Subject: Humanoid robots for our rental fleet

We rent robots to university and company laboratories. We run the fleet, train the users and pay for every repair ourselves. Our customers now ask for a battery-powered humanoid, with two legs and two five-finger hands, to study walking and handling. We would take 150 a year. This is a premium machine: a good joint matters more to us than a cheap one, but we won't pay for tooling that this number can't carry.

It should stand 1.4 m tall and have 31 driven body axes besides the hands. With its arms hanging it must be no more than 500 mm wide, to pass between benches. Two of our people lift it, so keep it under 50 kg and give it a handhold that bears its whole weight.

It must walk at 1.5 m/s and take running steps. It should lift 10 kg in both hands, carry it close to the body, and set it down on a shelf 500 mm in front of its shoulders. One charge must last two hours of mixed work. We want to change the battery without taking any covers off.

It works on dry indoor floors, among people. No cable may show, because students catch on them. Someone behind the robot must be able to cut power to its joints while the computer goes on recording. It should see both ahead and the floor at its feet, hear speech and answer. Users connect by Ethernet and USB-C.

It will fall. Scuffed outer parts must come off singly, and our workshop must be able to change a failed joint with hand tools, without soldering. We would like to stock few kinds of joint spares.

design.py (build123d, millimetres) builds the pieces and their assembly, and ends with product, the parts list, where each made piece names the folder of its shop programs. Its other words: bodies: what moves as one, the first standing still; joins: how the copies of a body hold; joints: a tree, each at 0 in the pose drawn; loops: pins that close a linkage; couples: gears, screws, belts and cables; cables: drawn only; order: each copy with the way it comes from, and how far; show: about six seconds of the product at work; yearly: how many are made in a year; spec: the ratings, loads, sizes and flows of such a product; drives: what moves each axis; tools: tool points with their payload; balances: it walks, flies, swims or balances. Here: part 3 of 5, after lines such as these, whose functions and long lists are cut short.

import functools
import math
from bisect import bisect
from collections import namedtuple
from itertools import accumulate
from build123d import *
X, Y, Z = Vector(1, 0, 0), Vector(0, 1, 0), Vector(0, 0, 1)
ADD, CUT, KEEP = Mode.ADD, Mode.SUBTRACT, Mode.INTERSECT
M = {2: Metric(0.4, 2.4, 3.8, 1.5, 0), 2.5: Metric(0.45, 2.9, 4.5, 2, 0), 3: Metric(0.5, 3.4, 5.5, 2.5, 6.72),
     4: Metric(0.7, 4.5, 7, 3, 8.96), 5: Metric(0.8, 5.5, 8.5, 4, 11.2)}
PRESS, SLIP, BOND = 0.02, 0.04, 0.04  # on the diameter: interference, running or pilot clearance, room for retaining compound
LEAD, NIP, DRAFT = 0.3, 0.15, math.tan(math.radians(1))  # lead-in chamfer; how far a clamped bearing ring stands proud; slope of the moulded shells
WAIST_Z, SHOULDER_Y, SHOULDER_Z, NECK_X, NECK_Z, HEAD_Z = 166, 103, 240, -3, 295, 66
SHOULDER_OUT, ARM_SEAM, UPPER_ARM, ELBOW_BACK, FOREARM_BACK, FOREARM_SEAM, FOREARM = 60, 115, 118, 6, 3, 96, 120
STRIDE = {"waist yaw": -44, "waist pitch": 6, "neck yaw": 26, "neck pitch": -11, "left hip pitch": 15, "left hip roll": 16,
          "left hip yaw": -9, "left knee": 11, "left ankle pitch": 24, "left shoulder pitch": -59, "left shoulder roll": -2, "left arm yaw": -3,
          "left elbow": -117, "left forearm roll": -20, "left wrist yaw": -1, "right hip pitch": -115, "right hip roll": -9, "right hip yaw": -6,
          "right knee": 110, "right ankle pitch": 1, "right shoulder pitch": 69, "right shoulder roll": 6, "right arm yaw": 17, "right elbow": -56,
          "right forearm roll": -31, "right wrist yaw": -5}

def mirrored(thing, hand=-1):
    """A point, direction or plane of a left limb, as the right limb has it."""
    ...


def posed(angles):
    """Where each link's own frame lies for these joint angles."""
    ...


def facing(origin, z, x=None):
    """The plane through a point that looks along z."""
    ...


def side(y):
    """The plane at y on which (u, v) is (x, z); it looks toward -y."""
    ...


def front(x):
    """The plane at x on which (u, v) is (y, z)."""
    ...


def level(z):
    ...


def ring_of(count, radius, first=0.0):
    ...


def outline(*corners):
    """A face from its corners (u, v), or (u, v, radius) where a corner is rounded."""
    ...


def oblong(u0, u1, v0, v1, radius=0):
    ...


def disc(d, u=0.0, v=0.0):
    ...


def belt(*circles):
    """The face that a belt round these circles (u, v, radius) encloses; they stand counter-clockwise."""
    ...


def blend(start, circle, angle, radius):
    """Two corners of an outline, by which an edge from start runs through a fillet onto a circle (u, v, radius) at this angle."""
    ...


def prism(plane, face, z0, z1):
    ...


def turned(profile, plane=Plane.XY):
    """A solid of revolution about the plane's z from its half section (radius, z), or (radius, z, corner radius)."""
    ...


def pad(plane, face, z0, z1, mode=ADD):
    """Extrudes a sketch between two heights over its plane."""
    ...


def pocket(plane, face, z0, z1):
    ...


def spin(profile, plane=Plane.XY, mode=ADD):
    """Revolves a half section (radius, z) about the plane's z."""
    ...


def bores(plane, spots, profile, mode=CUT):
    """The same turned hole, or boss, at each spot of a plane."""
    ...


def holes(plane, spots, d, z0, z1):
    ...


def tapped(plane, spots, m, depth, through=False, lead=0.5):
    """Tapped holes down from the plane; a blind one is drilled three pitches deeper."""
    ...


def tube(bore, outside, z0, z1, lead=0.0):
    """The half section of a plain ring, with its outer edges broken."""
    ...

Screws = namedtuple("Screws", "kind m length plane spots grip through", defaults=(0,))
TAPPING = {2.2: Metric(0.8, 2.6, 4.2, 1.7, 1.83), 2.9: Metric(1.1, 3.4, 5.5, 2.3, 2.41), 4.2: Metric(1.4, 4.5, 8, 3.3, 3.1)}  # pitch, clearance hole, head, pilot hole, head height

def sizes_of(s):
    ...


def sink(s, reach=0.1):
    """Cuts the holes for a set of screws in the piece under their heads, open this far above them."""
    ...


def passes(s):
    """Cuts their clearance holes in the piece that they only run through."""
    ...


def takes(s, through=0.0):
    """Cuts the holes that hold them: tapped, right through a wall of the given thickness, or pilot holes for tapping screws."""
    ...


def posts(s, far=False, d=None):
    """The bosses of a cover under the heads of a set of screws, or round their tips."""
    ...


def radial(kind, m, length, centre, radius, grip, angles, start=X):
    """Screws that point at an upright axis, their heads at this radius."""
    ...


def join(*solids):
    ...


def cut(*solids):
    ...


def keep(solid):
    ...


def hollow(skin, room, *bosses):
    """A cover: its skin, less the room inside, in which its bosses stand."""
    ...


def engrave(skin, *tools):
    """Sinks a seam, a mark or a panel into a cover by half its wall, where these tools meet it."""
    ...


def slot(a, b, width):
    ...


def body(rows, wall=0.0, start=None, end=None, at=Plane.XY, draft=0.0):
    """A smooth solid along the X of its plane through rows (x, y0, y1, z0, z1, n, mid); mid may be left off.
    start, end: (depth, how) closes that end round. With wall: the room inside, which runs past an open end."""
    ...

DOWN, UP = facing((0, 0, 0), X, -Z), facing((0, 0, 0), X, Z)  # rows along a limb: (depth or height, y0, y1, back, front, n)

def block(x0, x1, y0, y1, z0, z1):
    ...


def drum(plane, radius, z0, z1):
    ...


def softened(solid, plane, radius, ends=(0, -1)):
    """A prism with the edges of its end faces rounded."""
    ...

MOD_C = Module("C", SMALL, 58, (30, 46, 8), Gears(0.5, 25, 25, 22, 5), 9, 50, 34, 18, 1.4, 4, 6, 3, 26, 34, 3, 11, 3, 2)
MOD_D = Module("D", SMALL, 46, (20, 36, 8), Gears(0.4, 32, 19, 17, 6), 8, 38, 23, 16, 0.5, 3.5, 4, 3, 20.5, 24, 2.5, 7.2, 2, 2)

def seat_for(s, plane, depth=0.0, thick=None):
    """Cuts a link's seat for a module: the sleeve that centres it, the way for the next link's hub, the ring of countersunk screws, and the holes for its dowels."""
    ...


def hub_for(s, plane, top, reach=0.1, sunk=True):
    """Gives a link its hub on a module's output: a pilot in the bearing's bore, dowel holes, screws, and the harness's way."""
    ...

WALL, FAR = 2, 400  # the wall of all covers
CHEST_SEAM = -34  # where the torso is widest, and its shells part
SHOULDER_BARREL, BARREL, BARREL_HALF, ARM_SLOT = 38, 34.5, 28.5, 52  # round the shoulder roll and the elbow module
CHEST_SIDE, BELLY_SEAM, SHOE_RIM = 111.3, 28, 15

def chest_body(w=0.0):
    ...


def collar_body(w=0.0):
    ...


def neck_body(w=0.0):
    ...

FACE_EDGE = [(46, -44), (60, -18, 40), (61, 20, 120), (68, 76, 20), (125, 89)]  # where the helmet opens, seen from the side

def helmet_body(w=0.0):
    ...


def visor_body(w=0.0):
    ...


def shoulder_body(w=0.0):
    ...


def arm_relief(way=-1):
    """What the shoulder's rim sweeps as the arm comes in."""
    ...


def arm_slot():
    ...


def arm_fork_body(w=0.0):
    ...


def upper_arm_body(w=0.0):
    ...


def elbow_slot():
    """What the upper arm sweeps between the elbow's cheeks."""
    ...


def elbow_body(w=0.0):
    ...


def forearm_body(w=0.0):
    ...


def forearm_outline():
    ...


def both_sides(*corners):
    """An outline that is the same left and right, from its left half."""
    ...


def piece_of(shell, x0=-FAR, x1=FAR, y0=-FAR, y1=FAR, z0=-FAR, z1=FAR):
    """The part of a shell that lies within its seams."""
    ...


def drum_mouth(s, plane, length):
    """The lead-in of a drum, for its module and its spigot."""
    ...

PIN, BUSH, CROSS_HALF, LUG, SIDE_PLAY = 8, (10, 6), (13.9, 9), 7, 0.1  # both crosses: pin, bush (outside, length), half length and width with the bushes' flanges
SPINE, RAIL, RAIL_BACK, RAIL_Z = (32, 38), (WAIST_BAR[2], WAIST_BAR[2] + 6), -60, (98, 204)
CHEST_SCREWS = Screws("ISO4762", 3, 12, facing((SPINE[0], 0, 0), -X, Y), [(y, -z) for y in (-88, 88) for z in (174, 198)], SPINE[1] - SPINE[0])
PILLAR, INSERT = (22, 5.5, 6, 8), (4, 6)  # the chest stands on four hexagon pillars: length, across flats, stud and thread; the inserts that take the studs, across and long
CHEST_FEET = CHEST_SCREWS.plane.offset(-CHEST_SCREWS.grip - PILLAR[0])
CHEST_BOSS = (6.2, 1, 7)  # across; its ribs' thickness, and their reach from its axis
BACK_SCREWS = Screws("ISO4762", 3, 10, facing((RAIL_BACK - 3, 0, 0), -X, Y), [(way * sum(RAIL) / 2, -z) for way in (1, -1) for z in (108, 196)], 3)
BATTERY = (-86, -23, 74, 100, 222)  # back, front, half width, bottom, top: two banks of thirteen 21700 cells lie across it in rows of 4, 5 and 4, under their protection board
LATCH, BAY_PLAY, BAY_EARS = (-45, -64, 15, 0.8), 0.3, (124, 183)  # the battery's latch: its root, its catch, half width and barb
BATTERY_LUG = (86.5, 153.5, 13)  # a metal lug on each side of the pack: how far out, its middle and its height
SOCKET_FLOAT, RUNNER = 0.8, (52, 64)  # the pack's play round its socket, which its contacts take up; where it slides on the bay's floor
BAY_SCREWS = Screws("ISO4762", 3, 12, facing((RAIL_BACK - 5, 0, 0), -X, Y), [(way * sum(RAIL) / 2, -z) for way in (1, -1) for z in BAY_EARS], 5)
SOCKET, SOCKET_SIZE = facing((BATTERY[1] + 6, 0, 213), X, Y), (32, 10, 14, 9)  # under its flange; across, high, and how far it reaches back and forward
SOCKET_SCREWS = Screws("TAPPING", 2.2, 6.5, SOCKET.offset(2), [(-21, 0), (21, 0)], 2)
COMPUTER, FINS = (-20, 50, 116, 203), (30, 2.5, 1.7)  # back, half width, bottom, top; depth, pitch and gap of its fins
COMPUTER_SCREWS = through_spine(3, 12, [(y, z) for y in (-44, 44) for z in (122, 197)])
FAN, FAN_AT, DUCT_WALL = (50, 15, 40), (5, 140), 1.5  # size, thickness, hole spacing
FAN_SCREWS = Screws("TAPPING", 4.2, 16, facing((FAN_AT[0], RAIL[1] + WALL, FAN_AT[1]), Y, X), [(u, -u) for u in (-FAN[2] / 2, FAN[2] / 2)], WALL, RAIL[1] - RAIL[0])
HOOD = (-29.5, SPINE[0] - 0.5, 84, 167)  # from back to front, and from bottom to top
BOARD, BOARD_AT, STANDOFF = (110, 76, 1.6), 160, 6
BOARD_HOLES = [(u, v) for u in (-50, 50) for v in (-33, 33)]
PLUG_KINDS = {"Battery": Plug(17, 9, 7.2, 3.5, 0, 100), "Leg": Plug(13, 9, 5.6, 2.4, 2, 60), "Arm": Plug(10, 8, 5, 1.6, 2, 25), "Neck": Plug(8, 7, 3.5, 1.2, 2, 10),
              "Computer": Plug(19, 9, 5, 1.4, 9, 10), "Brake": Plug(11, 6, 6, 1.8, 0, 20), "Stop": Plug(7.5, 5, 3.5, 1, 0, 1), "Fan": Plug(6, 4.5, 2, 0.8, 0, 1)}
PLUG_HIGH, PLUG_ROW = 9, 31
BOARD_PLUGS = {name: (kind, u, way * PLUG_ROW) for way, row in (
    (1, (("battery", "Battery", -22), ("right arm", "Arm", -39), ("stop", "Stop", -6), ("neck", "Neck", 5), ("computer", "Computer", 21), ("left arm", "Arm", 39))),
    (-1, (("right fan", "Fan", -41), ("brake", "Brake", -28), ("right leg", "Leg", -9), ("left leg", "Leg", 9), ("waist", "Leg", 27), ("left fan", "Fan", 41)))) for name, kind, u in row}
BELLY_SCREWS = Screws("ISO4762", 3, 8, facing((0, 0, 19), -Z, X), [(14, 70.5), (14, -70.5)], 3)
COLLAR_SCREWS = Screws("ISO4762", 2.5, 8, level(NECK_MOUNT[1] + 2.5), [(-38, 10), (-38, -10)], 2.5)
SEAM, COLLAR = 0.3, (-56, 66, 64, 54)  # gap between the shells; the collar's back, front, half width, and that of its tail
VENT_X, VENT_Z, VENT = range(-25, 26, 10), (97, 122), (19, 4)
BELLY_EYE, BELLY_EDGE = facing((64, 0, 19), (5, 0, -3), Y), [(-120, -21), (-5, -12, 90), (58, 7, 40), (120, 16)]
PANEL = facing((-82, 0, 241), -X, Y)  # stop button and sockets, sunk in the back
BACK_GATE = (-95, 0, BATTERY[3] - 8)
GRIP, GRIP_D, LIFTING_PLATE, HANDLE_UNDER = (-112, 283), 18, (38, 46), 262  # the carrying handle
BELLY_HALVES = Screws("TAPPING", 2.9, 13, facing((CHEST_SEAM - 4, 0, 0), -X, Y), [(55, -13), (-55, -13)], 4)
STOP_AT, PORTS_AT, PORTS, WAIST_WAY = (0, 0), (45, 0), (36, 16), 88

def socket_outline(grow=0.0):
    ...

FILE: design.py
def make_battery_bay():
    """Guides the battery and walls it off from the computer. Its two funnels lead the fans' air through the computer's fins."""
    (back, face, half, bottom, top), (_, catch, wide, _) = BATTERY, LATCH
    wall, baffle, (_, fins, low, high), fan = BAY_PLAY + WALL, COMPUTER[0] - 0.5, COMPUTER, RAIL[0] - FAN[1] - BAY_PLAY
    with BuildPart() as part:
        pad(front(0), oblong(-half - wall, half + wall, bottom - wall, top + wall, 1), RAIL_BACK, baffle)
        join(block(-FAR, RAIL_BACK, 1 - half, half - 1, bottom - wall, top + wall) & chest_body(WALL + 0.5))  # floor and roof run out to the back shell
        for z in BAY_EARS:
            pad(front(0), oblong(-RAIL[1] - 1, RAIL[1] + 1, z - 5, z + 5, 2), RAIL_BACK - BAY_SCREWS.grip, RAIL_BACK)
        pad(front(0), oblong(-26, 26, high + 2, top + wall, 1), baffle, SOCKET.origin.X)
        pocket(front(0), oblong(-half - BAY_PLAY, half + BAY_PLAY, bottom - BAY_PLAY, top + BAY_PLAY), -FAR, face + 0.5)
        for way in (1, -1):
            pad(Plane.XY, oblong(back + 4, face + 0.5, *sorted(way * y for y in RUNNER)), bottom - BAY_PLAY, bottom)
        for x in (catch - 4, catch + 9):
            pad(front(x), both_sides((half - 1, top + wall), (wide + 5, top + wall + 6)), 0, 3)  # ribs across the roof, on both sides of the catch
        pocket(Plane.XY, oblong(catch - 0.1, catch + 8, -wide - 0.5, wide + 0.5), top, top + wall)
        pocket(SOCKET, socket_outline(0.2), -8, 1)
        for way in (1, -1):
            span = lambda a, b: sorted((-way * a, -way * b))
            pad(side(0), oblong(baffle, HOOD[1], low - DUCT_WALL, high + DUCT_WALL), *span(fins + BAY_PLAY, fan))
            pocket(side(0), oblong(baffle, HOOD[1] - DUCT_WALL, low, high), *span(fins, fan - DUCT_WALL))
            holes(side(0), [FAN_AT], FAN[0] - 3, *span(fins, fan + 1))
            holes(side(0), [(0, SHOULDER_Z)], MOD_C.d + 1, *span(45, 99))
        sink(BAY_SCREWS)
        takes(SOCKET_SCREWS)
    return part.part


def make_battery_socket():
    with BuildPart() as part:
        pad(Plane.XY, socket_outline(), -SOCKET_SIZE[2], SOCKET_SIZE[3])
        pad(Plane.XY, oblong(-25, 25, -6, 6, 2), 0, SOCKET_SCREWS.grip)
        holes(Plane.XY, SOCKET_SCREWS.spots, 2.6, -1, 3)
    return part.part


def make_computer():
    back, half, bottom, top = COMPUTER
    with BuildPart() as part:
        pad(front(0), oblong(-half, half, bottom, top, 3), back, SPINE[0])
        depth, pitch, gap = FINS
        cut(*(block(back, back + depth, -60, 60, z, z + gap) for z in (bottom + 2.5 + k * pitch for k in range(int((top - bottom - 4) / pitch)))))  # cooling fins, across the chest
        takes(COMPUTER_SCREWS)
    return part.part


def make_fan():
    with BuildPart() as part:
        pad(Plane.XY, oblong(-FAN[0] / 2, FAN[0] / 2, -FAN[0] / 2, FAN[0] / 2, 3), -FAN[1], 0)
        holes(Plane.XY, [(0, 0)], FAN[0] - 3, -FAN[1] - 1, 1)
        holes(Plane.XY, ring_of(4, FAN[2] / math.sqrt(2), 45), TAPPING[FAN_SCREWS.m].key, -FAN[1] - 1, 1)
        pad(Plane.XY, disc(20), -FAN[1] + 1, -1)
        for k in range(7):
            pad(Plane.XY, oblong(7, FAN[0] / 2 - 1, -0.6, 0.6).rotate(Axis.Z, k * 360 / 7), -FAN[1] + 2, -2)
    return part.part


def plug_pins(kind):
    """(u, v, drill) of a plug's two poles, plus first, and of its signal pins."""
    p = PLUG_KINDS[kind]
    return [(way * p.pitch / 2, 1 if p.signals else 0, p.drill) for way in (1, -1)] + [(2 * k + 1 - p.signals, -2.4, 0.7) for k in range(p.signals)]


def make_power_board():
    with BuildPart() as part:
        pad(Plane.XY, oblong(-BOARD[0] / 2, BOARD[0] / 2, -BOARD[1] / 2, BOARD[1] / 2), 0, BOARD[2])
        holes(Plane.XY, BOARD_HOLES, 3.2, -1, 2)
        for kind, u, v in BOARD_PLUGS.values():
            holes(Plane.XY, [(u + x, v + y) for x, y, _ in plug_pins(kind)[:2]], PLUG_KINDS[kind].drill, -1, 2)
    return part.part


def make_board_plug(kind):
    u, v = PLUG_KINDS[kind].width / 2, PLUG_KINDS[kind].depth / 2
    with BuildPart() as part:
        pad(Plane.XY, both_sides((u, -v), (u, v - 1.5), (u - 1.5, v)), 0, PLUG_HIGH)
    return part.part


def make_camera():
    """A stereo depth camera; z = 0 is its front face."""
    with BuildPart() as part:
        pad(Plane.XY, oblong(-40, 40, -5.5, 5.5, 2), -12, 0)
        bores(Plane.XY, [(-31, 0), (31, 0)], [(4, 0), (4, 2.5), (3, 3)], ADD)
    return part.part


def make_stop_button():
    """Its mushroom stands clear of the back by more than its stroke."""
    with BuildPart() as part:
        spin([(0, -22), (7, -22), (7, -8), (8, -8), (8, 0), (10, 0), (10, 2), (6, 2), (6, 14), (12, 14), (12, 21, 3), (0, 22)])
    return part.part


def make_button_nut():
    with BuildPart() as part:
        pad(Plane.XY, outline(*ring_of(6, 19 / math.sqrt(3))), -WALL - 3, -WALL)
        holes(Plane.XY, [(0, 0)], 16, -9, 0)
    return part.part


def make_ports():
    with BuildPart() as part:
        pad(Plane.XY, oblong(-PORTS[0] / 2 - 2, PORTS[0] / 2 + 2, -PORTS[1] / 2 - 2, PORTS[1] / 2 + 2, 2), 0, 1.5)
        pad(Plane.XY, oblong(-PORTS[0] / 2, PORTS[0] / 2, -PORTS[1] / 2, PORTS[1] / 2, 1), -18, 0)
        for face in (oblong(-16, -4, -5, 5), oblong(-1, 7.5, 1.5, 4.5, 1.4), oblong(-1, 7.5, -4.5, -1.5, 1.4), disc(6, 13, 3.5)):
            pocket(Plane.XY, face, -8, 2)
        pad(Plane.XY, disc(6, 13, -4), 1.5, 3)  # the power key
    return part.part


def collar_opening(grow=0.0):
    half = [(COLLAR[0] - grow, COLLAR[2] - 1 + grow, 20), (CHEST_SEAM, COLLAR[2] + grow), (COLLAR[1] + grow, COLLAR[2] - 2 + grow, 26)]
    return prism(Plane.XY, outline(*half, *((c[0], -c[1], *c[2:]) for c in reversed(half))), 240, 320)


def collar_tail(grow=0.0):
    """The collar runs on down the back round the handle's plates, so that the back comes off under the grip."""
    half = [(x, COLLAR[3] + grow + DRAFT * (x - COLLAR[0])) for x in (-120, -40)]
    return prism(Plane.XY, outline(*half, *((x, -y) for x, y in reversed(half))), HANDLE_UNDER - 0.2 - grow, 319)


def below_chest(gap=0.0):
    """All that lies under the shells' lower edge, which falls to the front and to the rear."""
    return prism(side(0), outline(*((CHEST_SEAM + x, BELLY_SEAM - gap - DRAFT * abs(x)) for x in (-150, 0, 150)), (150, -60), (-150, -60)), -FAR, FAR)


def cones(s, radius, start, length):
    """Drafted bosses or wells on a set of screws; they widen from this height over the heads."""
    cone = turned([(0, start), (radius, start), (radius + DRAFT * abs(length), start + length), (0, start + length)])
    return [s.plane.location * Pos(*spot) * cone for spot in s.spots]


def vents(inner, outer):
    """The slots of one or both sides, between two values of y."""
    return [prism(side(0), slot((x, z - VENT[0] / 2), (x, z + VENT[0] / 2), VENT[1]), -inner, -outer) for x in VENT_X for z in VENT_Z]


def shoulder_ways():
    """The ways for the shoulders' hubs are open to the seam, under their rims: the chest comes off with the arms on."""
    radius = MOD_C.hub_d / 2 + 1.5
    return prism(side(0), belt((0, SHOULDER_Z, radius), (-50, SHOULDER_Z, radius + 50 * DRAFT)), -FAR / 2, FAR / 2)


def chest_bosses():
    """Short bosses, cored right down to the wall. They and their ribs are 0.6 of the wall at most, so that they leave no sink mark in front."""
    (across, thick, reach), long = CHEST_BOSS, 30
    grow = DRAFT / 2 * long
    rib = Solid.make_loft([level(z) * oblong(-reach - g, reach + g, 0.1 - thick / 2 - g, thick / 2 - 0.1 + g).outer_wire() for z, g in ((-1, 0), (-long, grow))])
    pin = turned([(0, 1), (INSERT[0] / 2, 1), (INSERT[0] / 2, -INSERT[1]), (INSERT[0] / 2 - DRAFT * (long + 1 - INSERT[1]), -long - 1), (0, -long - 1)])
    boss = turned([(0, 0), (across / 2, 0), (across / 2 + grow, -long), (0, -long)]).fuse(rib, rib.rotate(Axis.Z, 90)).cut(pin)
    return [CHEST_FEET.location * Pos(*spot) * boss for spot in CHEST_SCREWS.spots]


def make_pillar():
    length, flats, stud, thread = PILLAR
    with BuildPart() as part:
        pad(Plane.XY, outline(*ring_of(6, flats / math.sqrt(3))), 0, length)
        pad(Plane.XY, disc(CHEST_SCREWS.m), -stud, 0)
        holes(level(length), [(0, 0)], CHEST_SCREWS.m, -thread, 1)
    return part.part


def make_chest():  # one degree of draft toward the seam
    with BuildPart() as part:
        hollow(chest_body(), chest_body(WALL), *chest_bosses())
        keep(block(CHEST_SEAM + SEAM / 2, FAR, -FAR, FAR, -FAR, FAR))
        cut(below_chest(), collar_opening(SEAM), shoulder_ways(), *vents(-FAR, FAR))
    return part.part


def panel_recess(wall=0.0):
    ends = [PANEL.offset(z) * oblong(-15 - grow, 69 + grow, -13 - grow, 13 + grow, 6 + grow).outer_wire() for z, grow in ((-wall, wall), (20, wall + 1))]
    return Solid.make_loft(ends)


def battery_opening():
    """It has a notch for each lug, and widens toward the seam, as the mould's core needs."""
    (_, _, half, bottom, top), (out, middle, high) = BATTERY, BATTERY_LUG
    edge = lambda g: both_sides((half + g, bottom - g, 1 + g), (half + g, middle - high / 2 - g), (out + g, middle - high / 2 - g, 1 + g), (out + g, middle + high / 2 + g, 1 + g),
                                (half + g, middle + high / 2 + g), (half + g, top + 0.5 + g, 1 + g))
    return Solid.make_loft([front(x) * edge(grow).outer_wire() for x, grow in ((-100, 0.7), (-75, 0.7 + 25 * DRAFT))])


def make_back():  # the sunk panel, the battery's opening and the screw wells
    with BuildPart() as part:
        hollow(chest_body(), chest_body(WALL), *cones(BACK_SCREWS, 4.9, -BACK_SCREWS.grip, 50), panel_recess(WALL))
        keep(block(-FAR, CHEST_SEAM - SEAM / 2, -FAR, FAR, -FAR, FAR))
        cut(below_chest(), collar_opening(SEAM), collar_tail(SEAM), panel_recess(), battery_opening(), *cones(BACK_SCREWS, 3.25, 0, 50))
        holes(BACK_SCREWS.plane, BACK_SCREWS.spots, M[3].clear, -4, 1)
        spin([(0, 0), (3.5, 0), (5, 1.5), (0, 1.5)], facing(BACK_GATE, X))  # a flat for the sprue to be cut off from
        holes(PANEL, [STOP_AT], 16.2, -3, 1)
        pocket(PANEL, oblong(-PORTS[0] / 2, PORTS[0] / 2, -PORTS[1] / 2, PORTS[1] / 2, 1).translate(PORTS_AT), -3, 1)
    return part.part


def make_collar():
    with BuildPart() as part:
        hollow(chest_body().fuse(collar_body()), chest_body(WALL).fuse(collar_body(WALL)), *posts(COLLAR_SCREWS))
        keep(collar_opening().fuse(collar_tail()))
        for way in (1, -1):
            cut(block(-120, COLLAR[0] + 2, *sorted((way * (LIFTING_PLATE[0] - 0.4), way * (LIFTING_PLATE[1] + 0.4))), 250, 320))
        sink(COLLAR_SCREWS, 30)
    return part.part


@functools.cache
def belly_shell():  # the seam lets it come off round the waist
    with BuildPart() as part:
        hollow(chest_body(), chest_body(WALL), *posts(BELLY_SCREWS), *posts(BELLY_HALVES), *posts(BELLY_HALVES, True, 7), prism(BELLY_EYE, oblong(-42, 42, -7.5, 7.5, 3), -9, 9))
        keep(below_chest(SEAM))
        pocket(side(0), outline(*BELLY_EDGE, (120, -60), (-120, -60)), -FAR, FAR)
        cut(prism(BELLY_EYE, oblong(-40.1, 40.1, -5.6, 5.6, 2), -20, -3))
        for u in (-31, 31):
            pocket(BELLY_EYE, slot((u - 4, 0), (u + 4, 0), 8.6), -4, 12)
        sink(BELLY_SCREWS, 40)
        sink(BELLY_HALVES, 60)
        takes(BELLY_HALVES)
    return part.part


def make_belly(forward):
    return piece_of(belly_shell(), x0=CHEST_SEAM) if forward else piece_of(belly_shell(), x1=CHEST_SEAM)


# ================================================================ neck and head
NECK_HUB = facing((0, 0, 0), Z, -Y)
HEAD_SEAT = facing((0, 19, HEAD_Z), Y, -Z)
HEAD_HUB = facing((0, HEAD_SEAT.origin.Y, 0), Y, Z)
NECK_PLATE, NECK_WEB, NECK_SEAM = (4, 10), (13, 22.5), -4
NECK_TO_WEB = Screws("ISO4762", 2.5, 8, facing((-12.5, 0, 0), -X, Y), [(17, -24)], 2.5)
NECK_HALVES = Screws("TAPPING", 2.2, 9.5, facing((NECK_SEAM - 3, 0, 0), -X, Y), [(-19, -20)], 3)
HEAD_PLATE, EAR, EAR_D = (23, 28), (4, 62), 48
EAR_SCREWS = Screws("ISO4762", 3, 10, facing((EAR[0], HEAD_PLATE[1] + 3, EAR[1]), Y, Z), [(-7, 0), (7, 0)], 3)
HEAD_EYE = facing((90, 0, 68), X, Y)
EYE_SCREWS = Screws("ISO4762", 2.5, 12, facing((70, 0, 68), -X, Y), [(-13, 0), (13, 0)], 8)
VISOR_SCREWS = EYE_SCREWS._replace(kind="TAPPING", m=2.9, length=16, spots=[(-13, 11), (13, 11)])
CROWN_FLOOR, MICROPHONES, SPEAKER = 127, (16, 40), facing((76, 0, 2), X, Y)
CROWN_SCREWS = Screws("TAPPING", 2.2, 6.5, facing((0, 0, CROWN_FLOOR - WALL), -Z, X), [(-10, 0), (43, 0)], WALL)
SKULL_SEAM, SHIELD_EDGE = (-15, 97), [(26, -18, 14), (42, 20, 60), (45, 57, 3)]  # the seam round the back of the head: its ends and height; half the face plate
CHEEK_SEAM = ((30, CROWN_FLOOR - 4), (43, -40))  # it runs down each side, in front of the ear
EAR_FLOOR, EAR_CATCH, EAR_LEG = 35, 25, (16, 17.4, 18.3, 3)  # heights over the ear screws; a snap leg's inside, outside, barb and half width


def make_neck_bracket():  # from the neck yaw output to the ring of the pitch module
    with BuildPart() as part:
        pad(Plane.XY, belt((0, 0, MOD_D.hub_d / 2 + 1), (10, NECK_WEB[1], 0), (-10, NECK_WEB[1], 0)), *NECK_PLATE)
        pad(side(0), outline((-10, NECK_PLATE[1]), (10, NECK_PLATE[1]), (10, HEAD_Z - 27, 8), (19, HEAD_Z - 16), (-19, HEAD_Z - 16), (-10, HEAD_Z - 27, 8)), -NECK_WEB[1], -NECK_WEB[0])
        pad(HEAD_SEAT, disc(51), NECK_WEB[0] - HEAD_SEAT.origin.Y, MOD_D.ring)
        hub_for(MOD_D, NECK_HUB, NECK_PLATE[1], sunk=False)
        seat_for(MOD_D, HEAD_SEAT, 7)
        takes(NECK_TO_WEB)
    return part.part


@functools.cache
def neck_shell():
    with BuildPart() as part:
        hollow(neck_body(), neck_body(WALL), *posts(NECK_TO_WEB), *posts(NECK_HALVES, d=7), *posts(NECK_HALVES, True, 6))
        cut(drum(HEAD_SEAT, 25.8, -60, MOD_D.ring + 0.3), prism(side(0), oblong(-40, 40, HEAD_Z - 16, 120), -40, -NECK_WEB[1] - 0.2))
        sink(NECK_TO_WEB, 30)
        sink(NECK_HALVES, 30)
        takes(NECK_HALVES)
    return part.part


def make_neck_cover(forward):
    return piece_of(neck_shell(), x0=NECK_SEAM) if forward else piece_of(neck_shell(), x1=NECK_SEAM)


def make_head_frame():  # carries the camera, the visor and, by a cross bar, the helmet
    eye = HEAD_EYE.origin - X * 12
    with BuildPart() as part:
        pad(side(0), outline((-13, -13, 12), (8, -13, 9), (eye.X, eye.Z - 15), (eye.X, eye.Z + 6), (EAR[0] - 6, EAR[1] + 13), (-13, 20, 30)), -HEAD_PLATE[1], -HEAD_PLATE[0])
        pocket(side(0), outline((16, 20, 5), (58, 64, 5), (16, 64, 5)), -30, 0)
        pad(side(0), oblong(EAR[0] - 5, EAR[0] + 5, EAR[1] - 12, EAR[1] + 12, 3), -HEAD_PLATE[0], HEAD_PLATE[1])
        pad(side(0), oblong(eye.X - EYE_SCREWS.grip, eye.X, eye.Z - 15, eye.Z + 5), -HEAD_PLATE[0], HEAD_PLATE[0])
        hub_for(MOD_D, HEAD_HUB, HEAD_PLATE[1] - HEAD_HUB.origin.Y)
        for screws in (EYE_SCREWS, VISOR_SCREWS):
            holes(screws.plane, screws.spots, sizes_of(screws).clear, -9, 1)
            holes(screws.plane, screws.spots, 5.5, 55, 75)  # the driver's way through the cross bar
        for plane in (EAR_SCREWS.plane, mirrored(EAR_SCREWS.plane)):
            takes(EAR_SCREWS._replace(plane=plane))
    return part.part


def make_head_camera():
    with BuildPart() as part:
        add(make_camera())
        tapped(facing((0, 0, -12), -Z, X), EYE_SCREWS.spots, 2.5, 5)
    return part.part


def face_opening(shift=0.0):
    return prism(side(0), outline(*((c[0] + shift, c[1] - shift, *c[2:]) for c in FACE_EDGE), (125 + shift, -60), (FACE_EDGE[0][0] + shift, -60)), -99, 99)


def neck_sweep():
    """What the neck passes as the head nods."""
    return prism(side(0), outline((-23, 19), (-89, -60), (100, -60), (22, 18)), -30.5, 30.5)


def crown_outline(grow=0.0):
    return oblong(-16 - grow, 54 + grow, -29 - grow, 29 + grow, 14)


def make_helmet():
    planes = (EAR_SCREWS.plane, mirrored(EAR_SCREWS.plane))
    rims = [drum(plane, EAR_D / 2 + 2, EAR_CATCH, 60) for plane in planes]
    with BuildPart() as part:
        hollow(helmet_body(), helmet_body(WALL), block(-99, 99, -99, 99, CROWN_FLOOR - WALL, 150), *rims, *(prism(plane, slot(*EAR_SCREWS.spots, 9), -3, 60) for plane in planes))
        cut(face_opening(), neck_sweep(), prism(Plane.XY, crown_outline(0.3), CROWN_FLOOR, 150), *(drum(plane, EAR_D / 2, EAR_FLOOR, 60) for plane in planes))
        engrave(helmet_body, block(-70, SKULL_SEAM[0], -80, 80, SKULL_SEAM[1] - 0.4, SKULL_SEAM[1] + 0.4), prism(side(0), slot(*CHEEK_SEAM, 0.8), -80, 80))
        holes(Plane.XY, [(54, y) for y in (-17, 17)], 2.5, CROWN_FLOOR, 150)  # to prise the crown off
        holes(side(0), [(0, 0)], 38, 30, 36)  # the pitch module's plug
        holes(Plane.XY, [(MICROPHONES[0], 0)], 8, CROWN_FLOOR - 4, CROWN_FLOOR + 1)
        for plane in planes:
            sink(EAR_SCREWS._replace(plane=plane), 50)
            for way in (1, -1):
                pocket(plane, oblong(-EAR_LEG[3] - 0.3, EAR_LEG[3] + 0.3, *sorted((way * (EAR_LEG[0] - 1.3), way * (EAR_LEG[1] + 0.2)))), EAR_CATCH - 1, EAR_FLOOR + 1)
        sink(CROWN_SCREWS)
    return part.part


def make_ear():  # snaps over the helmet's screws and is prised off by its rim
    inside, outside, barb, half = EAR_LEG
    leg = [(inside, EAR_FLOOR + 1), (inside, EAR_CATCH - 4), (outside - 0.2, EAR_CATCH - 4), (barb, EAR_CATCH - 1), (barb, EAR_CATCH - 0.5), (outside, EAR_CATCH + 0.1), (outside, EAR_FLOOR + 1)]
    with BuildPart() as part:
        spin([(0, EAR_FLOOR), (EAR_D / 2 - 1, EAR_FLOOR), (EAR_D / 2 - 1, EAR_FLOOR + 3.4, 1), (12, EAR_FLOOR + 4.4, 40), (0, EAR_FLOOR + 4.4)])
        for way in (1, -1):
            pad(front(0), outline(*((way * u, v) for u, v in leg)), -half, half)
    return part.part


def make_crown():
    with BuildPart() as part:
        join(helmet_body())
        keep(prism(Plane.XY, crown_outline(), CROWN_FLOOR, 150))
        pocket(Plane.XY, disc(MICROPHONES[1] + 4, MICROPHONES[0]), CROWN_FLOOR, CROWN_FLOOR + 6)
        holes(Plane.XY, [(MICROPHONES[0] + u, v) for u, v in ring_of(4, 16, 45)], 1.6, CROWN_FLOOR, 150)
        takes(CROWN_SCREWS)
    return part.part


def make_visor():  # the perforation in front of the speaker
    grille = [(u, 3.5 * k - 9) for k, half in enumerate((12, 14, 16, 18, 20, 22)) for u in range(-half, half + 1, 4)]
    with BuildPart() as part:
        join(helmet_body())
        cut(face_opening(2.5))
        join(visor_body())
        keep(face_opening())
        cut(visor_body(WALL).cut(block(0, 150, -99, 99, -60, -23), prism(SPEAKER, disc(28), 0, 20), *posts(VISOR_SCREWS, True, 7)))
        cut(neck_sweep())
        cut(prism(HEAD_EYE, oblong(-40.5, 40.5, -6, 6, 2), -40, 0.5))
        pocket(HEAD_EYE, slot((-35.5, 0), (35.5, 0), 12), -8, 20)  # the window under the brow
        engrave(visor_body, prism(front(0), both_sides(*SHIELD_EDGE) - both_sides(*((u - 1, v + math.copysign(1, 20 - v) * (v != 20), r) for u, v, r in SHIELD_EDGE)), 62, 120))
        holes(SPEAKER, grille, 1.8, -1, 20)
        takes(VISOR_SCREWS)
    return part.part


def make_disc(d, thick):
    with BuildPart() as part:
        pad(Plane.XY, disc(d), 0, thick)
    return part.part


# ================================================================ shoulder
SHOULDER_HUB = facing((0, 0, 0), Y, -X)
ROLL_SEAT = facing((23.5, SHOULDER_OUT, 0), X, -Y)
SHOULDER_PLATE, SHOULDER_WEB, RING_C, SLEEVE_C, SHOULDER_SEAM = (9, 15), (19, 25.5), 31.5, 10.5, 19
SHOULDER_TO_WEB = Screws("ISO4762", 2.5, 8, facing((SHOULDER_WEB[0] - 2.5, 0, 0), -X, Y), [(23, 11), (23, -11)], 2.5)
SHOULDER_HALVES = Screws("TAPPING", 2.2, 9.5, facing((SHOULDER_SEAM - 3, 0, 0), -X, Y), [(13, 27), (13, -27)], 3)


def shoulder_outline(grow=0.0):
    return belt((SHOULDER_OUT, 0, RING_C + grow), (SHOULDER_PLATE[0] - grow, 19 + grow, 0), (SHOULDER_PLATE[0] - grow, -19 - grow, 0))


def make_shoulder_bracket():  # from the shoulder pitch output to the ring of the roll module
    with BuildPart() as part:
        pad(side(0), belt((0, 0, MOD_C.hub_d / 2), (SHOULDER_WEB[1], -19, 0), (SHOULDER_WEB[1], 19, 0)), -SHOULDER_PLATE[1], -SHOULDER_PLATE[0])
        pad(front(0), shoulder_outline(), *SHOULDER_WEB)
        pad(ROLL_SEAT, disc(2 * RING_C), -SLEEVE_C, MOD_C.ring)
        hub_for(MOD_C, SHOULDER_HUB, SHOULDER_PLATE[1], sunk=False)
        seat_for(MOD_C, ROLL_SEAT, SLEEVE_C + 1)
        takes(SHOULDER_TO_WEB, through=9)
    return part.part


@functools.cache
def shoulder_shell():
    with BuildPart() as part:
        hollow(shoulder_body(), shoulder_body(WALL), *posts(SHOULDER_TO_WEB), *posts(SHOULDER_HALVES, d=6.6), *posts(SHOULDER_HALVES, True, 6))
        bores(ROLL_SEAT, [(0, 0)], [(21, -70), (21, 3 - MOD_C.overall), (MOD_C.d / 2 + 0.3, 3 - MOD_C.overall), (MOD_C.d / 2 + 0.3, 10)])
        pocket(front(0), shoulder_outline(0.2), SHOULDER_WEB[0], SHOULDER_WEB[1] + 0.1)
        pocket(ROLL_SEAT, disc(2 * RING_C + 0.4), 0, MOD_C.ring + 0.1)
        sink(SHOULDER_TO_WEB, 70)
        sink(SHOULDER_HALVES, 70)
        takes(SHOULDER_HALVES)
    return part.part


def make_shoulder_cover():
    return piece_of(shoulder_shell(), x1=SHOULDER_SEAM)


def make_shoulder_lobe():
    return piece_of(shoulder_shell(), x0=SHOULDER_SEAM)


# ================================================================ arm fork
ARM_FORK_HUB = facing((ROLL_SEAT.origin.X, 0, 0), X, -Z)
ARM_YAW_SEAT = facing((0, 0, -ARM_SEAM - 7), -Z, X)
DRUM_C, DRUM_C_LENGTH, SPIGOT_C = 64, 59, 9
ARM_CHEEK, ARM_HALF, ARM_FLOOR, ARM_FORK_SEAM = (29, 37.5), 16, ARM_YAW_SEAT.origin.Z + DRUM_C_LENGTH, -3
ARM_DRUM_SCREWS = radial("ISO10642", 3, 8, (0, 0, ARM_FLOOR - SPIGOT_C / 2), DRUM_C / 2 - 0.2, 2.8, range(30, 360, 60))
ARM_COVER_SCREWS = radial("ISO10642", 3, 8, (0, 0, ARM_FLOOR + 4), DRUM_C / 2 + 2.5, 2.5, (-45, -61, 150, -150))


def make_arm_fork():  # a cheek on the roll output, and the spigot of the arm drum
    with BuildPart() as part:
        pad(Plane.XY, disc(DRUM_C), ARM_FLOOR, -ARM_SLOT)
        cut(arm_relief(1), arm_relief(-1))
        foot = [corner := (ARM_CHEEK[1], ARM_HALF), *blend(corner, (0, 0, DRUM_C / 2), 35, 6.5)]
        pad(Plane.XY, outline(*((c[0], -c[1], *c[2:]) for c in reversed(foot)), *foot), ARM_FLOOR, -ARM_SLOT)
        pad(front(0), belt((0, 0, MOD_C.hub_d / 2), (-ARM_HALF, -ARM_SLOT, 0), (ARM_HALF, -ARM_SLOT, 0)), *ARM_CHEEK)
        pad(Plane.XY, disc(2 * MOD_C.r), ARM_FLOOR - SPIGOT_C, ARM_FLOOR)
        pocket(Plane.XY, disc(40), ARM_FLOOR - SPIGOT_C, -ARM_SLOT - 4)
        hub_for(MOD_C, ARM_FORK_HUB, ARM_CHEEK[1] - ARM_FORK_HUB.origin.X)
        pocket(front(0), slot((0, 0), (0, -60), 6.2), 31, 50)  # the harness's way
        pocket(front(0), slot((0, -47), (0, -64), 6.2), 11, 50)
        for screw in ARM_DRUM_SCREWS:
            takes(screw, through=10)
        for screw in ARM_COVER_SCREWS + [s._replace(plane=mirrored(s.plane)) for s in ARM_COVER_SCREWS[:2]]:
            takes(screw)
    return part.part


def make_arm_drum():  # holds the arm yaw module on end
    with BuildPart() as part:
        spin(tube(MOD_C.hub_d + 2, DRUM_C, -DRUM_C_LENGTH, MOD_C.ring, LEAD), ARM_YAW_SEAT)
        seat_for(MOD_C, ARM_YAW_SEAT, DRUM_C_LENGTH)
        drum_mouth(MOD_C, ARM_YAW_SEAT, DRUM_C_LENGTH)
        for screw in ARM_DRUM_SCREWS:
            sink(screw._replace(grip=4), 1)
    return part.part


@functools.cache
def arm_fork_shell():
    with BuildPart() as part:
        hollow(arm_fork_body(), arm_fork_body(WALL), *(p for s in ARM_COVER_SCREWS for p in posts(s)))
        cut(arm_slot())
        cut(arm_relief())
        for screw in ARM_COVER_SCREWS:
            sink(screw, 15)
    return part.part


def make_arm_fork_cover(forward):
    return piece_of(arm_fork_shell(), x0=ARM_FORK_SEAM) if forward else piece_of(arm_fork_shell(), x1=ARM_FORK_SEAM)


# ================================================================ upper arm
ARM_YAW_HUB = facing((0, 0, ARM_YAW_SEAT.origin.Z + ARM_SEAM), -Z, X)
ELBOW_SEAT = facing((-ELBOW_BACK, 23, -UPPER_ARM), Y, Z)
HUB_TOP = 10
ARM_PLATE, ARM_WEB = (ARM_YAW_HUB.origin.Z - HUB_TOP, -11.5), (15, 23)
ARM_BLEND = 10.5  # both edges of the web run onto the elbow's ring through this radius
UPPER_ARM_SCREWS = Screws("TAPPING", 2.2, 16, facing((0, ARM_WEB[0] - 2.5, 0), -Y, X), [(7, -28), (3, -58)], 2.5, ARM_WEB[1] - ARM_WEB[0])


def make_upper_arm_frame():  # from the arm yaw output to the ring of the elbow module
    ring, rear, waist = (-ELBOW_BACK, -UPPER_ARM, RING_C), (-14, ARM_PLATE[0] - 4), (8, -50)
    with BuildPart() as part:
        pad(Plane.XY, belt((0, 0, MOD_C.hub_d / 2), (14, ARM_WEB[1], 0), (-14, ARM_WEB[1], 0)), *ARM_PLATE)
        pad(side(0), outline((-14, ARM_PLATE[1]), rear, *blend(rear, ring, 128, ARM_BLEND), ring[:2], *blend(waist, ring, 60, ARM_BLEND)[::-1], (*waist, 60),
                             (14, ARM_PLATE[0] - 4), (14, ARM_PLATE[1])), -ARM_WEB[1], -ARM_WEB[0])
        pad(ELBOW_SEAT, disc(2 * RING_C), ARM_WEB[0] - ELBOW_SEAT.origin.Y, MOD_C.ring)
        hub_for(MOD_C, ARM_YAW_HUB, HUB_TOP, sunk=False)
        seat_for(MOD_C, ELBOW_SEAT, 9)
        passes(UPPER_ARM_SCREWS)
    return part.part


@functools.cache
def upper_arm_shell():
    with BuildPart() as part:
        hollow(upper_arm_body(), upper_arm_body(WALL), *posts(UPPER_ARM_SCREWS, True, 7))
        cut(drum(ELBOW_SEAT, 21, -70, 0), drum(ELBOW_SEAT, RING_C + 0.3, -10, 10))
        takes(UPPER_ARM_SCREWS)
    return part.part

def with_posts(half, skin, screws):
    """A half of a cover whose posts reach across its seam to the frame."""
    with BuildPart() as part:
        join(half, *(post & skin(WALL / 2) for post in posts(screws)))
        sink(screws, 70)
    return part.part


def make_upper_arm_cover(outer):
    return piece_of(upper_arm_shell(), y0=0) if outer else with_posts(piece_of(upper_arm_shell(), y1=0), upper_arm_body, UPPER_ARM_SCREWS)


# ================================================================ elbow
FOREARM_SEAT = facing((-FOREARM_BACK, 0, 3 - FOREARM_SEAM), -Z, Y)
ELBOW_WAY = (-FOREARM_BACK, FOREARM_SEAT.origin.Z + MOD_D.cable_depth)  # (x, z) where the harness crosses to the roll module
ELBOW_HUB = facing((0, ELBOW_SEAT.origin.Y, 0), Y, (ELBOW_WAY[0], 0, ELBOW_WAY[1]))
ELBOW_CHEEK, ELBOW_WALL, CRADLE = 36, (23.3, 28), (27, 14, 11, 19)  # the cradle round the roll module: radius, half widths at the wall and at the cheek's face, height
CRADLE_TOP = [(8, -63), (ELBOW_WALL[0], -42)]  # (y, z): the cradle runs on up the wall, and makes a channel of it
ELBOW_DISC = (26, 41.2)  # the flat round boss on each cheek: its radius, and its face
ELBOW_TO_FRAME = Screws("ISO4762", 2.5, 8, facing((0, ELBOW_WALL[0] - 2.5, 0), -Y, X), [(-12.1, -39.2)], 2.5)
ELBOW_HALVES = Screws("TAPPING", 2.2, 9.5, facing((0, -3, 0), -Y, X), [(-26, -37), (-30, -53)], 3)


def make_elbow_frame():  # from the elbow output to the ring of the forearm roll module
    (x, _, ring), (radius, half, tip, high), (wall, inner), outer, hub = FOREARM_SEAT.origin, CRADLE, ELBOW_WALL, ELBOW_CHEEK, MOD_C.hub_d / 2
    plate, channel = (belt((x, 0, radius), (x + w, y, 0), (x - w, y, 0)) for w, y in ((half, inner), (tip, outer)))
    (y, low), (_, top), step = *CRADLE_TOP, ring + high
    profile = outline((-3, ring), (-3, step), (y, step, 6.5), (y, low), (wall, top), (wall, -36), (inner, -36), (inner, 20), (outer, 20), (outer, -20, 40), (inner, step), (inner, ring))
    with BuildPart() as part:
        pad(Plane.XY, plate, ring, step)
        pad(Plane.XY, channel, step, top)
        pad(side(0), belt((0, 0, hub), (-hub, top, 0), (hub - 2, top, 0)), -outer, -wall)
        keep(prism(front(0), profile, -40, 40))
        pocket(side(0), oblong(x - half + 1, x + half - 1, ring, 0, 5.1), -wall, 0)
        pad(Plane.XY, plate, ring - MOD_D.ring, ring)
        hub_for(MOD_C, ELBOW_HUB, outer - ELBOW_HUB.origin.Y)
        pocket(ELBOW_HUB, slot((0, 0), (43, 0), 6.2), 6, 20)
        pocket(ELBOW_HUB, slot((29, 0), (43, 0), 6.2), 0, 20)
        seat_for(MOD_D, FOREARM_SEAT)
        cut(drum(FOREARM_SEAT, MOD_D.d / 2 + 0.3, ring - top - 1, 0))
        takes(ELBOW_TO_FRAME, through=12)
    return part.part


@functools.cache
def elbow_shell():
    with BuildPart() as part:
        hollow(elbow_body().fuse(softened(drum(side(0), ELBOW_DISC[0], -ELBOW_DISC[1], ELBOW_DISC[1]), side(0), 2)), elbow_body(WALL), *posts(ELBOW_HALVES, d=7), *posts(ELBOW_HALVES, True, 6))
        cut(elbow_slot())
        sink(ELBOW_HALVES, 40)
        takes(ELBOW_HALVES)
    return part.part


def make_elbow_cover(outer):
    return piece_of(elbow_shell(), y0=0) if outer else with_posts(piece_of(elbow_shell(), y1=0), elbow_body, ELBOW_TO_FRAME)


# ================================================================ forearm and wrist
FOREARM_HUB = facing((0, 0, FOREARM_SEAT.origin.Z + FOREARM_SEAM), -Z, X)
WRIST_SEAT = facing((0, 18.5, -49), Y, -X)
FOREARM_PLATE, FOREARM_WEB, TONGUE = (FOREARM_HUB.origin.Z - HUB_TOP, -1), (12, 22), (25.8, 29.3)
# The tongues are thicker up to their tips, where the heads of two screws in the trunnions tie them together: both bear a push from either side.
TONGUE_BACK, TONGUE_STEP, TRUNNION_END = 30.5, 8 - FOREARM, TONGUE[1] + 0.2
WRIST_HALF, WRIST_ENDS, TRUNNION, WRIST_BUSH, WRIST_CRANK, WRIST_LINK = 25.5, (-30, 30), 5, 7, 20, (25.6, 28.6, 9)
LINK_PIN = (6, 3.2, 4.8)  # the link's two pins: across, how far they stand out, and how deep the one in the block is let in
TONGUE_SCREWS = Screws("ISO10642", 3, 10, facing((0, -TONGUE[1], 0), -Y, X), [(20, -69.5), (-20, -69.5)], TONGUE[1] - TONGUE[0])
FOREARM_TO_FRAME = Screws("ISO4762", 2.5, 8, facing((0, FOREARM_WEB[0] - 2.5, 0), -Y, X), [(20, -27), (-16, -14)], 2.5)
FOREARM_HALVES = Screws("TAPPING", 2.2, 9.5, facing((0, -3, 0), -Y, X), [(27, -9), (28.7, -62), (-27, -9)], 3)
FOREARM_VENTS = [(21, -55), (-21, -55), (-21, -28), (-28, -63)]
PITCH_SEAT = facing((15, 0, 0), X, Z)
WRIST_HUB = facing(PITCH_SEAT.origin, X, -Z)
YOKE_BASE, WRIST_CHEEK, CHEEK_R, HAND_PILOT = (-47, -35, 18), (30.5, 37), 19, 20
IDLER, IDLER_WALL = (-39.5, -31.5), 1.5  # the hand's lead runs between its wall and the driver's capacitor
IDLER_SCREWS = Screws("ISO4762", 3, 10, facing((IDLER[0] + 4, 0, 0), -X, Y), [(11, 40), (-11, 40)], 4)
WRIST_CAP_SCREWS = Screws("ISO10642", 3, 8, front(WRIST_CHEEK[1] + 2.5), [(14, 0), (-14, 0)], 2.5)
HAND_SCREWS = Screws("ISO4762", 3, 12, level(YOKE_BASE[0] + 6), [(x, y) for x in (-9, 9) for y in (-13, 13)], 6)  # into the hand's flange, clear of the hub above them


def make_forearm_frame():  # seat of the wrist yaw module, and the outer tongue of the wrist
    pivot, axis = -FOREARM, WRIST_SEAT.origin.Z
    with BuildPart() as part:
        pad(Plane.XY, belt((0, 0, MOD_D.hub_d / 2), (18, 8, 0), (18, FOREARM_WEB[1], 0), (-18, FOREARM_WEB[1], 0), (-18, 8, 0)), *FOREARM_PLATE)
        pad(side(0), outline((-18, FOREARM_PLATE[1]), (-18, FOREARM_PLATE[0]), (-25.5, -30, 20), (-25.5, -75, 5), (25.5, -75, 5), (25.5, -30, 20), (18, FOREARM_PLATE[0]), (18, FOREARM_PLATE[1])), -FOREARM_WEB[1], -FOREARM_WEB[0])
        pad(side(0), outline((5.2, pivot - 5.2, 5.1), (4, -70, 2), (-2, -64, 2), (-10, -64, 2), (-10.5, -67.5, 3.2), (-19, -67.5, 2), (-19, -76, 2), (-14, -80, 6), (-14, -104, 8), (-3.5, pivot - 5.2, 5.1)),
            -TONGUE_BACK, -FOREARM_WEB[1])
        cut(block(-20, 20, FOREARM_WEB[1], TONGUE[0], pivot - 10, -75), block(-20, 20, TONGUE[1], TONGUE_BACK, pivot - 10, TONGUE_STEP))
        for x, z in TONGUE_SCREWS.spots:
            pad(side(0), disc(9, x, z), -FOREARM_WEB[0], TONGUE[0])
        hub_for(MOD_D, FOREARM_HUB, HUB_TOP, sunk=False)
        seat_for(MOD_D, WRIST_SEAT, 7)
        holes(side(0), [(0, pivot)], WRIST_BUSH, -40, 0)
        takes(TONGUE_SCREWS)
        takes(FOREARM_TO_FRAME, through=11)
    return part.part


def make_tongue():  # the inner tongue, screwed on once the wrist block is in
    with BuildPart() as part:
        pad(side(0), both_sides((4.5, -FOREARM - 5.5, 5), (14, -104, 8), (14, -80, 6), (24.5, -75, 3), (24.5, -65, 3), (15, -65), (9, -69, 6)), TONGUE[0], TONGUE_BACK)
        for edge in (oblong(-20, 20, -FOREARM - 10, TONGUE_STEP), oblong(16, 30, -85, -60), oblong(-30, -16, -85, -60)):
            pocket(side(0), edge, TONGUE[1], TONGUE_BACK)
        holes(side(0), [(0, -FOREARM)], WRIST_BUSH, 0, 40)
        sink(TONGUE_SCREWS)
    return part.part


@functools.cache
def forearm_shell():
    with BuildPart() as part:
        hollow(forearm_body(), forearm_body(WALL), *posts(FOREARM_HALVES, d=7), *posts(FOREARM_HALVES, True, 6))
        keep(prism(side(0), forearm_outline(), -50, 50))
        holes(side(0), FOREARM_VENTS, 4, 20, 40)
        sink(FOREARM_HALVES, 40)
        takes(FOREARM_HALVES)
    return part.part


def make_forearm_cover(outer):
    return piece_of(forearm_shell(), y0=0) if outer else with_posts(piece_of(forearm_shell(), y1=0), forearm_body, FOREARM_TO_FRAME)


def make_wrist_crank():  # with the link it makes a parallelogram that swings the wrist block; its pin is cut from the solid
    top = WRIST_HALF - WRIST_SEAT.origin.Y
    with BuildPart() as part:
        pad(Plane.XY, belt((0, 0, MOD_D.hub_d / 2), (WRIST_CRANK, 0, 4.5)), MOD_D.ring + 0.3, top)
        pad(level(top), disc(LINK_PIN[0], WRIST_CRANK), 0, LINK_PIN[1])
        hub_for(MOD_D, Plane.XY, top)
        tapped(level(top + LINK_PIN[1]), [(WRIST_CRANK, 0)], 3, 7, through=True)
    return part.part


def make_wrist_link():
    span = FOREARM + WRIST_SEAT.origin.Z
    with BuildPart() as part:
        pad(Plane.XY, slot((0, 0), (span, 0), WRIST_LINK[2]), 0, WRIST_LINK[1] - WRIST_LINK[0])
        holes(Plane.XY, [(0, 0), (span, 0)], LINK_PIN[0] + 0.05, -1, 4)
    return part.part


def make_link_screw(m, length, shoulder=0.0):
    """A screw whose flat head keeps the wrist link on its pin, or a tongue on its trunnion; z = 0 is under the head. With a shoulder, it is that pin."""
    neck = [(m / 2, -shoulder), ((LINK_PIN[0] - PRESS) / 2, -shoulder), ((LINK_PIN[0] - PRESS) / 2, 0)] if shoulder else [(m / 2, 0)]
    with BuildPart() as part:
        spin([(0, -shoulder - length), (m / 2 - 0.3, -shoulder - length), (m / 2, 0.3 - shoulder - length), *neck, (4, 0), (4, 1), (0, 1)])
        pocket(Plane.XY, outline(*ring_of(6, 0.38 * m)), -0.8, 1)
    return part.part


def make_wrist_block():  # holds the wrist pitch module between two trunnions
    with BuildPart() as part:
        pad(front(0), oblong(-WRIST_HALF, WRIST_HALF, -WRIST_HALF, WRIST_HALF, 11), *WRIST_ENDS)
        pad(side(0), disc(TRUNNION - SLIP), -TRUNNION_END, TRUNNION_END)
        pad(side(0), disc(9), -TONGUE[0] + SIDE_PLAY, TONGUE[0] - SIDE_PLAY)
        seat_for(MOD_D, PITCH_SEAT, 50, WRIST_ENDS[1] - PITCH_SEAT.origin.X)
        pocket(front(0), oblong(-4, 4, 20, 30), WRIST_ENDS[0], WRIST_ENDS[0] + 6)  # harness
        for way in (1, -1):
            holes(face := facing((WRIST_CRANK, way * WRIST_HALF, 0), way * Y), [(0, 0)], LINK_PIN[0], -LINK_PIN[2], 1)
            tapped(face.offset(-LINK_PIN[2]), [(0, 0)], 4, 8, through=True)
            tapped(facing((0, way * TRUNNION_END, 0), way * Y), [(0, 0)], 3, 8, through=True)
    return part.part


def cheek_outline():
    bottom, top, half = YOKE_BASE
    whole = belt((0, 0, CHEEK_R), (-half, top, 0), (-half, bottom, 0), (half, bottom, 0), (half, top, 0))
    return whole - disc(22, half + 7, -24) - disc(22, -half - 7, -24)


def make_wrist_yoke():
    bottom, top, half = YOKE_BASE
    with BuildPart() as part:
        pad(Plane.XY, oblong(IDLER[1], WRIST_CHEEK[1], -half, half), bottom, top)
        pad(front(0), cheek_outline(), *WRIST_CHEEK)
        pocket(side(0), outline((WRIST_CHEEK[1] - 10, bottom), (WRIST_CHEEK[1], bottom), (WRIST_CHEEK[1], bottom + 7)), -30, 30)
        hub_for(MOD_D, WRIST_HUB, WRIST_CHEEK[1] - WRIST_HUB.origin.X)
        holes(Plane.XY, [(0, 0)], HAND_PILOT, bottom - 1, top + 1)
        pocket(front(0), slot((0, top - 5), (0, top + 5), 6.2), -40, 0)  # the hand's lead
        for face in (side(-half), facing((0, half, 0), Y, X)):  # the ribbed panel in each side of the base
            middle = face.to_local_coords(Vector(0, 0, (bottom + top) / 2)).Y
            for u in range(-21, 22, 7):
                pocket(face, oblong(u - 2.8, u + 2.8, middle - 3, middle + 3, 1.6), -0.8, 1)
        holes(level(bottom), [(x, y) for x in (-26, 23) for y in (-11, 11)], 5.5, -1, 3.5)
        sink(HAND_SCREWS, 7)
        takes(IDLER_SCREWS)
        takes(WRIST_CAP_SCREWS, through=7)
    return part.part


def make_wrist_idler():
    with BuildPart() as part:
        pad(front(0), cheek_outline(), *IDLER)
        pocket(front(0), belt((0, 0, 15.5), (0, -40, 3.2)), IDLER[0] + IDLER_WALL, IDLER[1])
        sink(IDLER_SCREWS, 5)
    return part.part


def make_wrist_cap():
    thick = WRIST_CAP_SCREWS.grip
    with BuildPart() as part:
        spin([(0, 0), (CHEEK_R, 0), (CHEEK_R, thick, 1), (0, thick)])
        sink(WRIST_CAP_SCREWS._replace(plane=level(thick)))
    return part.part


# ================================================================ hand, bought whole; drawn about the wrist, thumb forward
PALM_ROWS = [(61, -15, 15, -18, 18, 2), (72, -16, 15, -26, 25, 2.4), (90, -16, 14, -32, 30, 3), (118, -13, 12, -35, 34, 3.5), (135, -9, 9.5, -36, 36, 4)]
PALM_SEAM, HAND_FLANGE, HAND_BADGE = -3, (38, -62), (0, -82, 16)
PALM_GRAIN = (range(22, 60, 4), 1.4, 0.5)  # the grooves between the ribs round the thumb: their radii, width and depth
KNUCKLES = {"index": (28, -143, 5), "middle": (9.5, -149, 1), "ring": (-9.5, -148, -3), "little": (-28, -141, -7)}  # x, z, splay
PHALANX, FINGER_R, FINGER_TIP, FINGER_FLEX, FINGER_CURL, TIP_RATIO = 30, (6.4, 5.8), 36, 80, 13, 1.1
THUMB_R, THUMB_DROOP = (8, 6.4), 3
THUMB_AT, THUMB_ROOT, THUMB_PHALANX, THUMB_SWING, THUMB_FLEX, THUMB_AS_DRAWN = (18, -11, -91), 17, (33, 21, 26), 90, 60, 35


def knuckle_plane(finger):
    """At a finger's root: the finger points along -z, its back looks along +x, and it bends about +y."""
    x, z, splay = KNUCKLES[finger]
    return facing((x, 1, z), Z.rotate(Axis.Y, -splay), Y)


def knuckle(plane, radius, flex):
    """Ends a piece in a knuckle for the next: a socket, room for it to bend, and a tongue with its pin."""
    bent = Plane(plane.location * Rot(0, flex + 4, 0))
    cut(Solid.make_sphere(radius + 0.25).moved(plane.location), drum(bent, radius + 0.25, -20, 0), plane.location * block(-9, 9, -9, 9, -12, 0))
    across = Plane(plane.location * Rot(90, 0, 0))
    pad(across, belt((0, 0, radius - 1.6), (1.5, radius + 2, 2.5)), -1.9, 1.9)
    pad(across, disc(2.5), -radius + 1, radius - 1)


def clevis(radius):
    pocket(side(0), belt((0, 0, radius - 1.3), (-9, 0, radius - 1.3)), -2, 2)
    pocket(side(0), oblong(-12, 12, 0, 12), -2, 2)
    holes(side(0), [(0, 0)], 2.56, -9, 9)


def make_hand_back():
    with BuildPart() as part:
        ridges = [turned([(0, 0), (6, 0), (4.5, 38), (0, 38)], facing((0.97 * x, 4.6, -134.9), (-0.25 * x, 3.4 - abs(x) / 30, 38))) for x, _, _ in KNUCKLES.values()]
        hollow(body(PALM_ROWS, at=DOWN).fuse(*ridges), body(PALM_ROWS[1:-1] + [(131, -9, 9.5, -36, 36, 4)], 1.6, at=DOWN))
        cut(block(-50, 50, -50, PALM_SEAM, -130, -50))
        keep(block(-50, 50, -50, 50, -150, HAND_FLANGE[1]))
        for finger in KNUCKLES:
            plane = knuckle_plane(finger)
            spin([(0, 0), (FINGER_R[0], 0), (8, -KNUCKLES[finger][1] - 132), (0, -KNUCKLES[finger][1] - 132)], plane)
            knuckle(plane, FINGER_R[0], FINGER_FLEX)
        thumb_room()
        pocket(side(0), disc(HAND_BADGE[2] + 0.1, *HAND_BADGE[:2]), -20, -11)
    return part.part


def make_hand_flange():
    with BuildPart() as part:
        pad(Plane.XY, disc(HAND_FLANGE[0]), HAND_FLANGE[1], YOKE_BASE[0])
        pad(Plane.XY, disc(HAND_PILOT - SLIP), YOKE_BASE[0], YOKE_BASE[0] + 2)
        holes(Plane.XY, [(0, 0)], 8, HAND_FLANGE[1] + 3, YOKE_BASE[0] + 2)
        spin(tube(HAND_FLANGE[0] - 2, HAND_FLANGE[0] + 2, HAND_FLANGE[1] + 1.5, HAND_FLANGE[1] + 3), mode=CUT)
        for way in (Y, -Y):
            holes(facing((0, 0, HAND_FLANGE[1] + 8), way), [(0, 0)], 5, HAND_FLANGE[0] / 2 - 2.5, 25)
        takes(HAND_SCREWS)
    return part.part


def thumb_plane(swing):
    """At the thumb's root: it points along -z, forward, and swings toward the palm."""
    out = Vector(math.cos(math.radians(THUMB_DROOP)), 0, -math.sin(math.radians(THUMB_DROOP))).rotate(Axis.Z, -swing)
    return facing(THUMB_AT, -out, Z - out * out.Z)


def thumb_room():
    """Cuts the hollow in which the thumb's root swings."""
    cut(Solid.make_sphere(THUMB_ROOT + 0.7, facing(THUMB_AT, (1, -3, 0))))
    for swing in (0, 25):
        cut(turned([(0, -3), (THUMB_ROOT + 0.2, -3), (THUMB_ROOT + 0.2, -8), (8.5, -30), (0, -30)], thumb_plane(swing)))


def make_palm():
    radii, wide, deep = PALM_GRAIN
    rings = [turned(tube(2 * r, 2 * (r + wide), -2, 12), facing(THUMB_AT, -Y, -Z)) for r in radii]
    with BuildPart() as part:
        hollow(body(PALM_ROWS, at=DOWN), body(PALM_ROWS[1:-1] + [(131, -9, 9.5, -36, 36, 4)], 1.6, at=DOWN))
        keep(block(-50, 50, -50, PALM_SEAM, -130, HAND_FLANGE[1]))
        cut(*(Part() + rings).cut(body(PALM_ROWS, deep, at=DOWN)).solids())
        thumb_room()
        pad(level(THUMB_AT[2]), disc(3, *THUMB_AT[:2]), -THUMB_ROOT - 3, THUMB_ROOT + 3)
    return part.part


def make_hand_drives():
    """The six gear motors and their driver board, in the palm."""
    with BuildPart() as part:
        pad(side(0), oblong(-24, 24, -128, -84), -7.4, -6.4)
        for x, top in ((-22, -96), (-11, -96), (0, -108), (11, -115), (22, -115)):
            pad(Plane.XY, disc(8, x, 2.6), -128, top)
        pad(front(0), disc(8, 2.6, -84), -22, 0)
        thumb_room()
    return part.part


def make_phalanx(length, radii, flex):
    with BuildPart() as part:
        Sphere(radii[0])
        spin([(0, 0), (radii[0] - 0.05, 0), (radii[1], -length), (0, -length)])
        knuckle(level(-length), radii[1], flex)
        clevis(radii[0])
        pocket(front(0), oblong(-3.5, 3.5, -length / 2, -3, 1.5), -10, 2.5 - radii[0])  # the window on the palm's side
    return part.part


def make_fingertip(radius):
    with BuildPart() as part:
        Sphere(radius)
        spin([(0, 0), (radius - 0.05, 0), (radius - 0.2, -12), (0, -12)])
        clevis(radius)
    return part.part


def make_finger_pad(radius, length):
    with BuildPart() as part:
        spin([(0, -12), (radius - 0.2, -12), (radius + 0.2, -length / 2 - 5, 40), (radius - 1.3, -length, radius - 1.6), (0, -length)])
    return part.part


def make_thumb_root():
    """Points along -z and swings about x; its bellows is ribbed."""
    reach = THUMB_PHALANX[0]
    ribs = [p for k in range(5) for p in ((THUMB_ROOT - 1.4 - 1.35 * k, -6 - 3.4 * k), (THUMB_ROOT - 0.8 - 1.35 * k, -7.7 - 3.4 * k))]
    with BuildPart() as part:
        Sphere(THUMB_ROOT)
        spin([(0, 0), (THUMB_ROOT - 0.5, 0), *ribs, (9, -23), (THUMB_R[0], -reach), (0, -reach)])
        knuckle(level(-reach), THUMB_R[0], THUMB_FLEX)
        holes(facing((0, 0, 0), X.rotate(Axis.Y, -THUMB_DROOP)), [(0, 0)], 3.06, -20, 20)
    return part.part


# ================================================================ layout
FRAME = posed(STRIDE)
COPIES, FASTENERS, BODIES = {}, {}, {"pelvis": []}
JOINS, JOINTS, COUPLES, LOOPS, DRIVES, ORDER, TOOLS = [], [], [], [], [], [], []
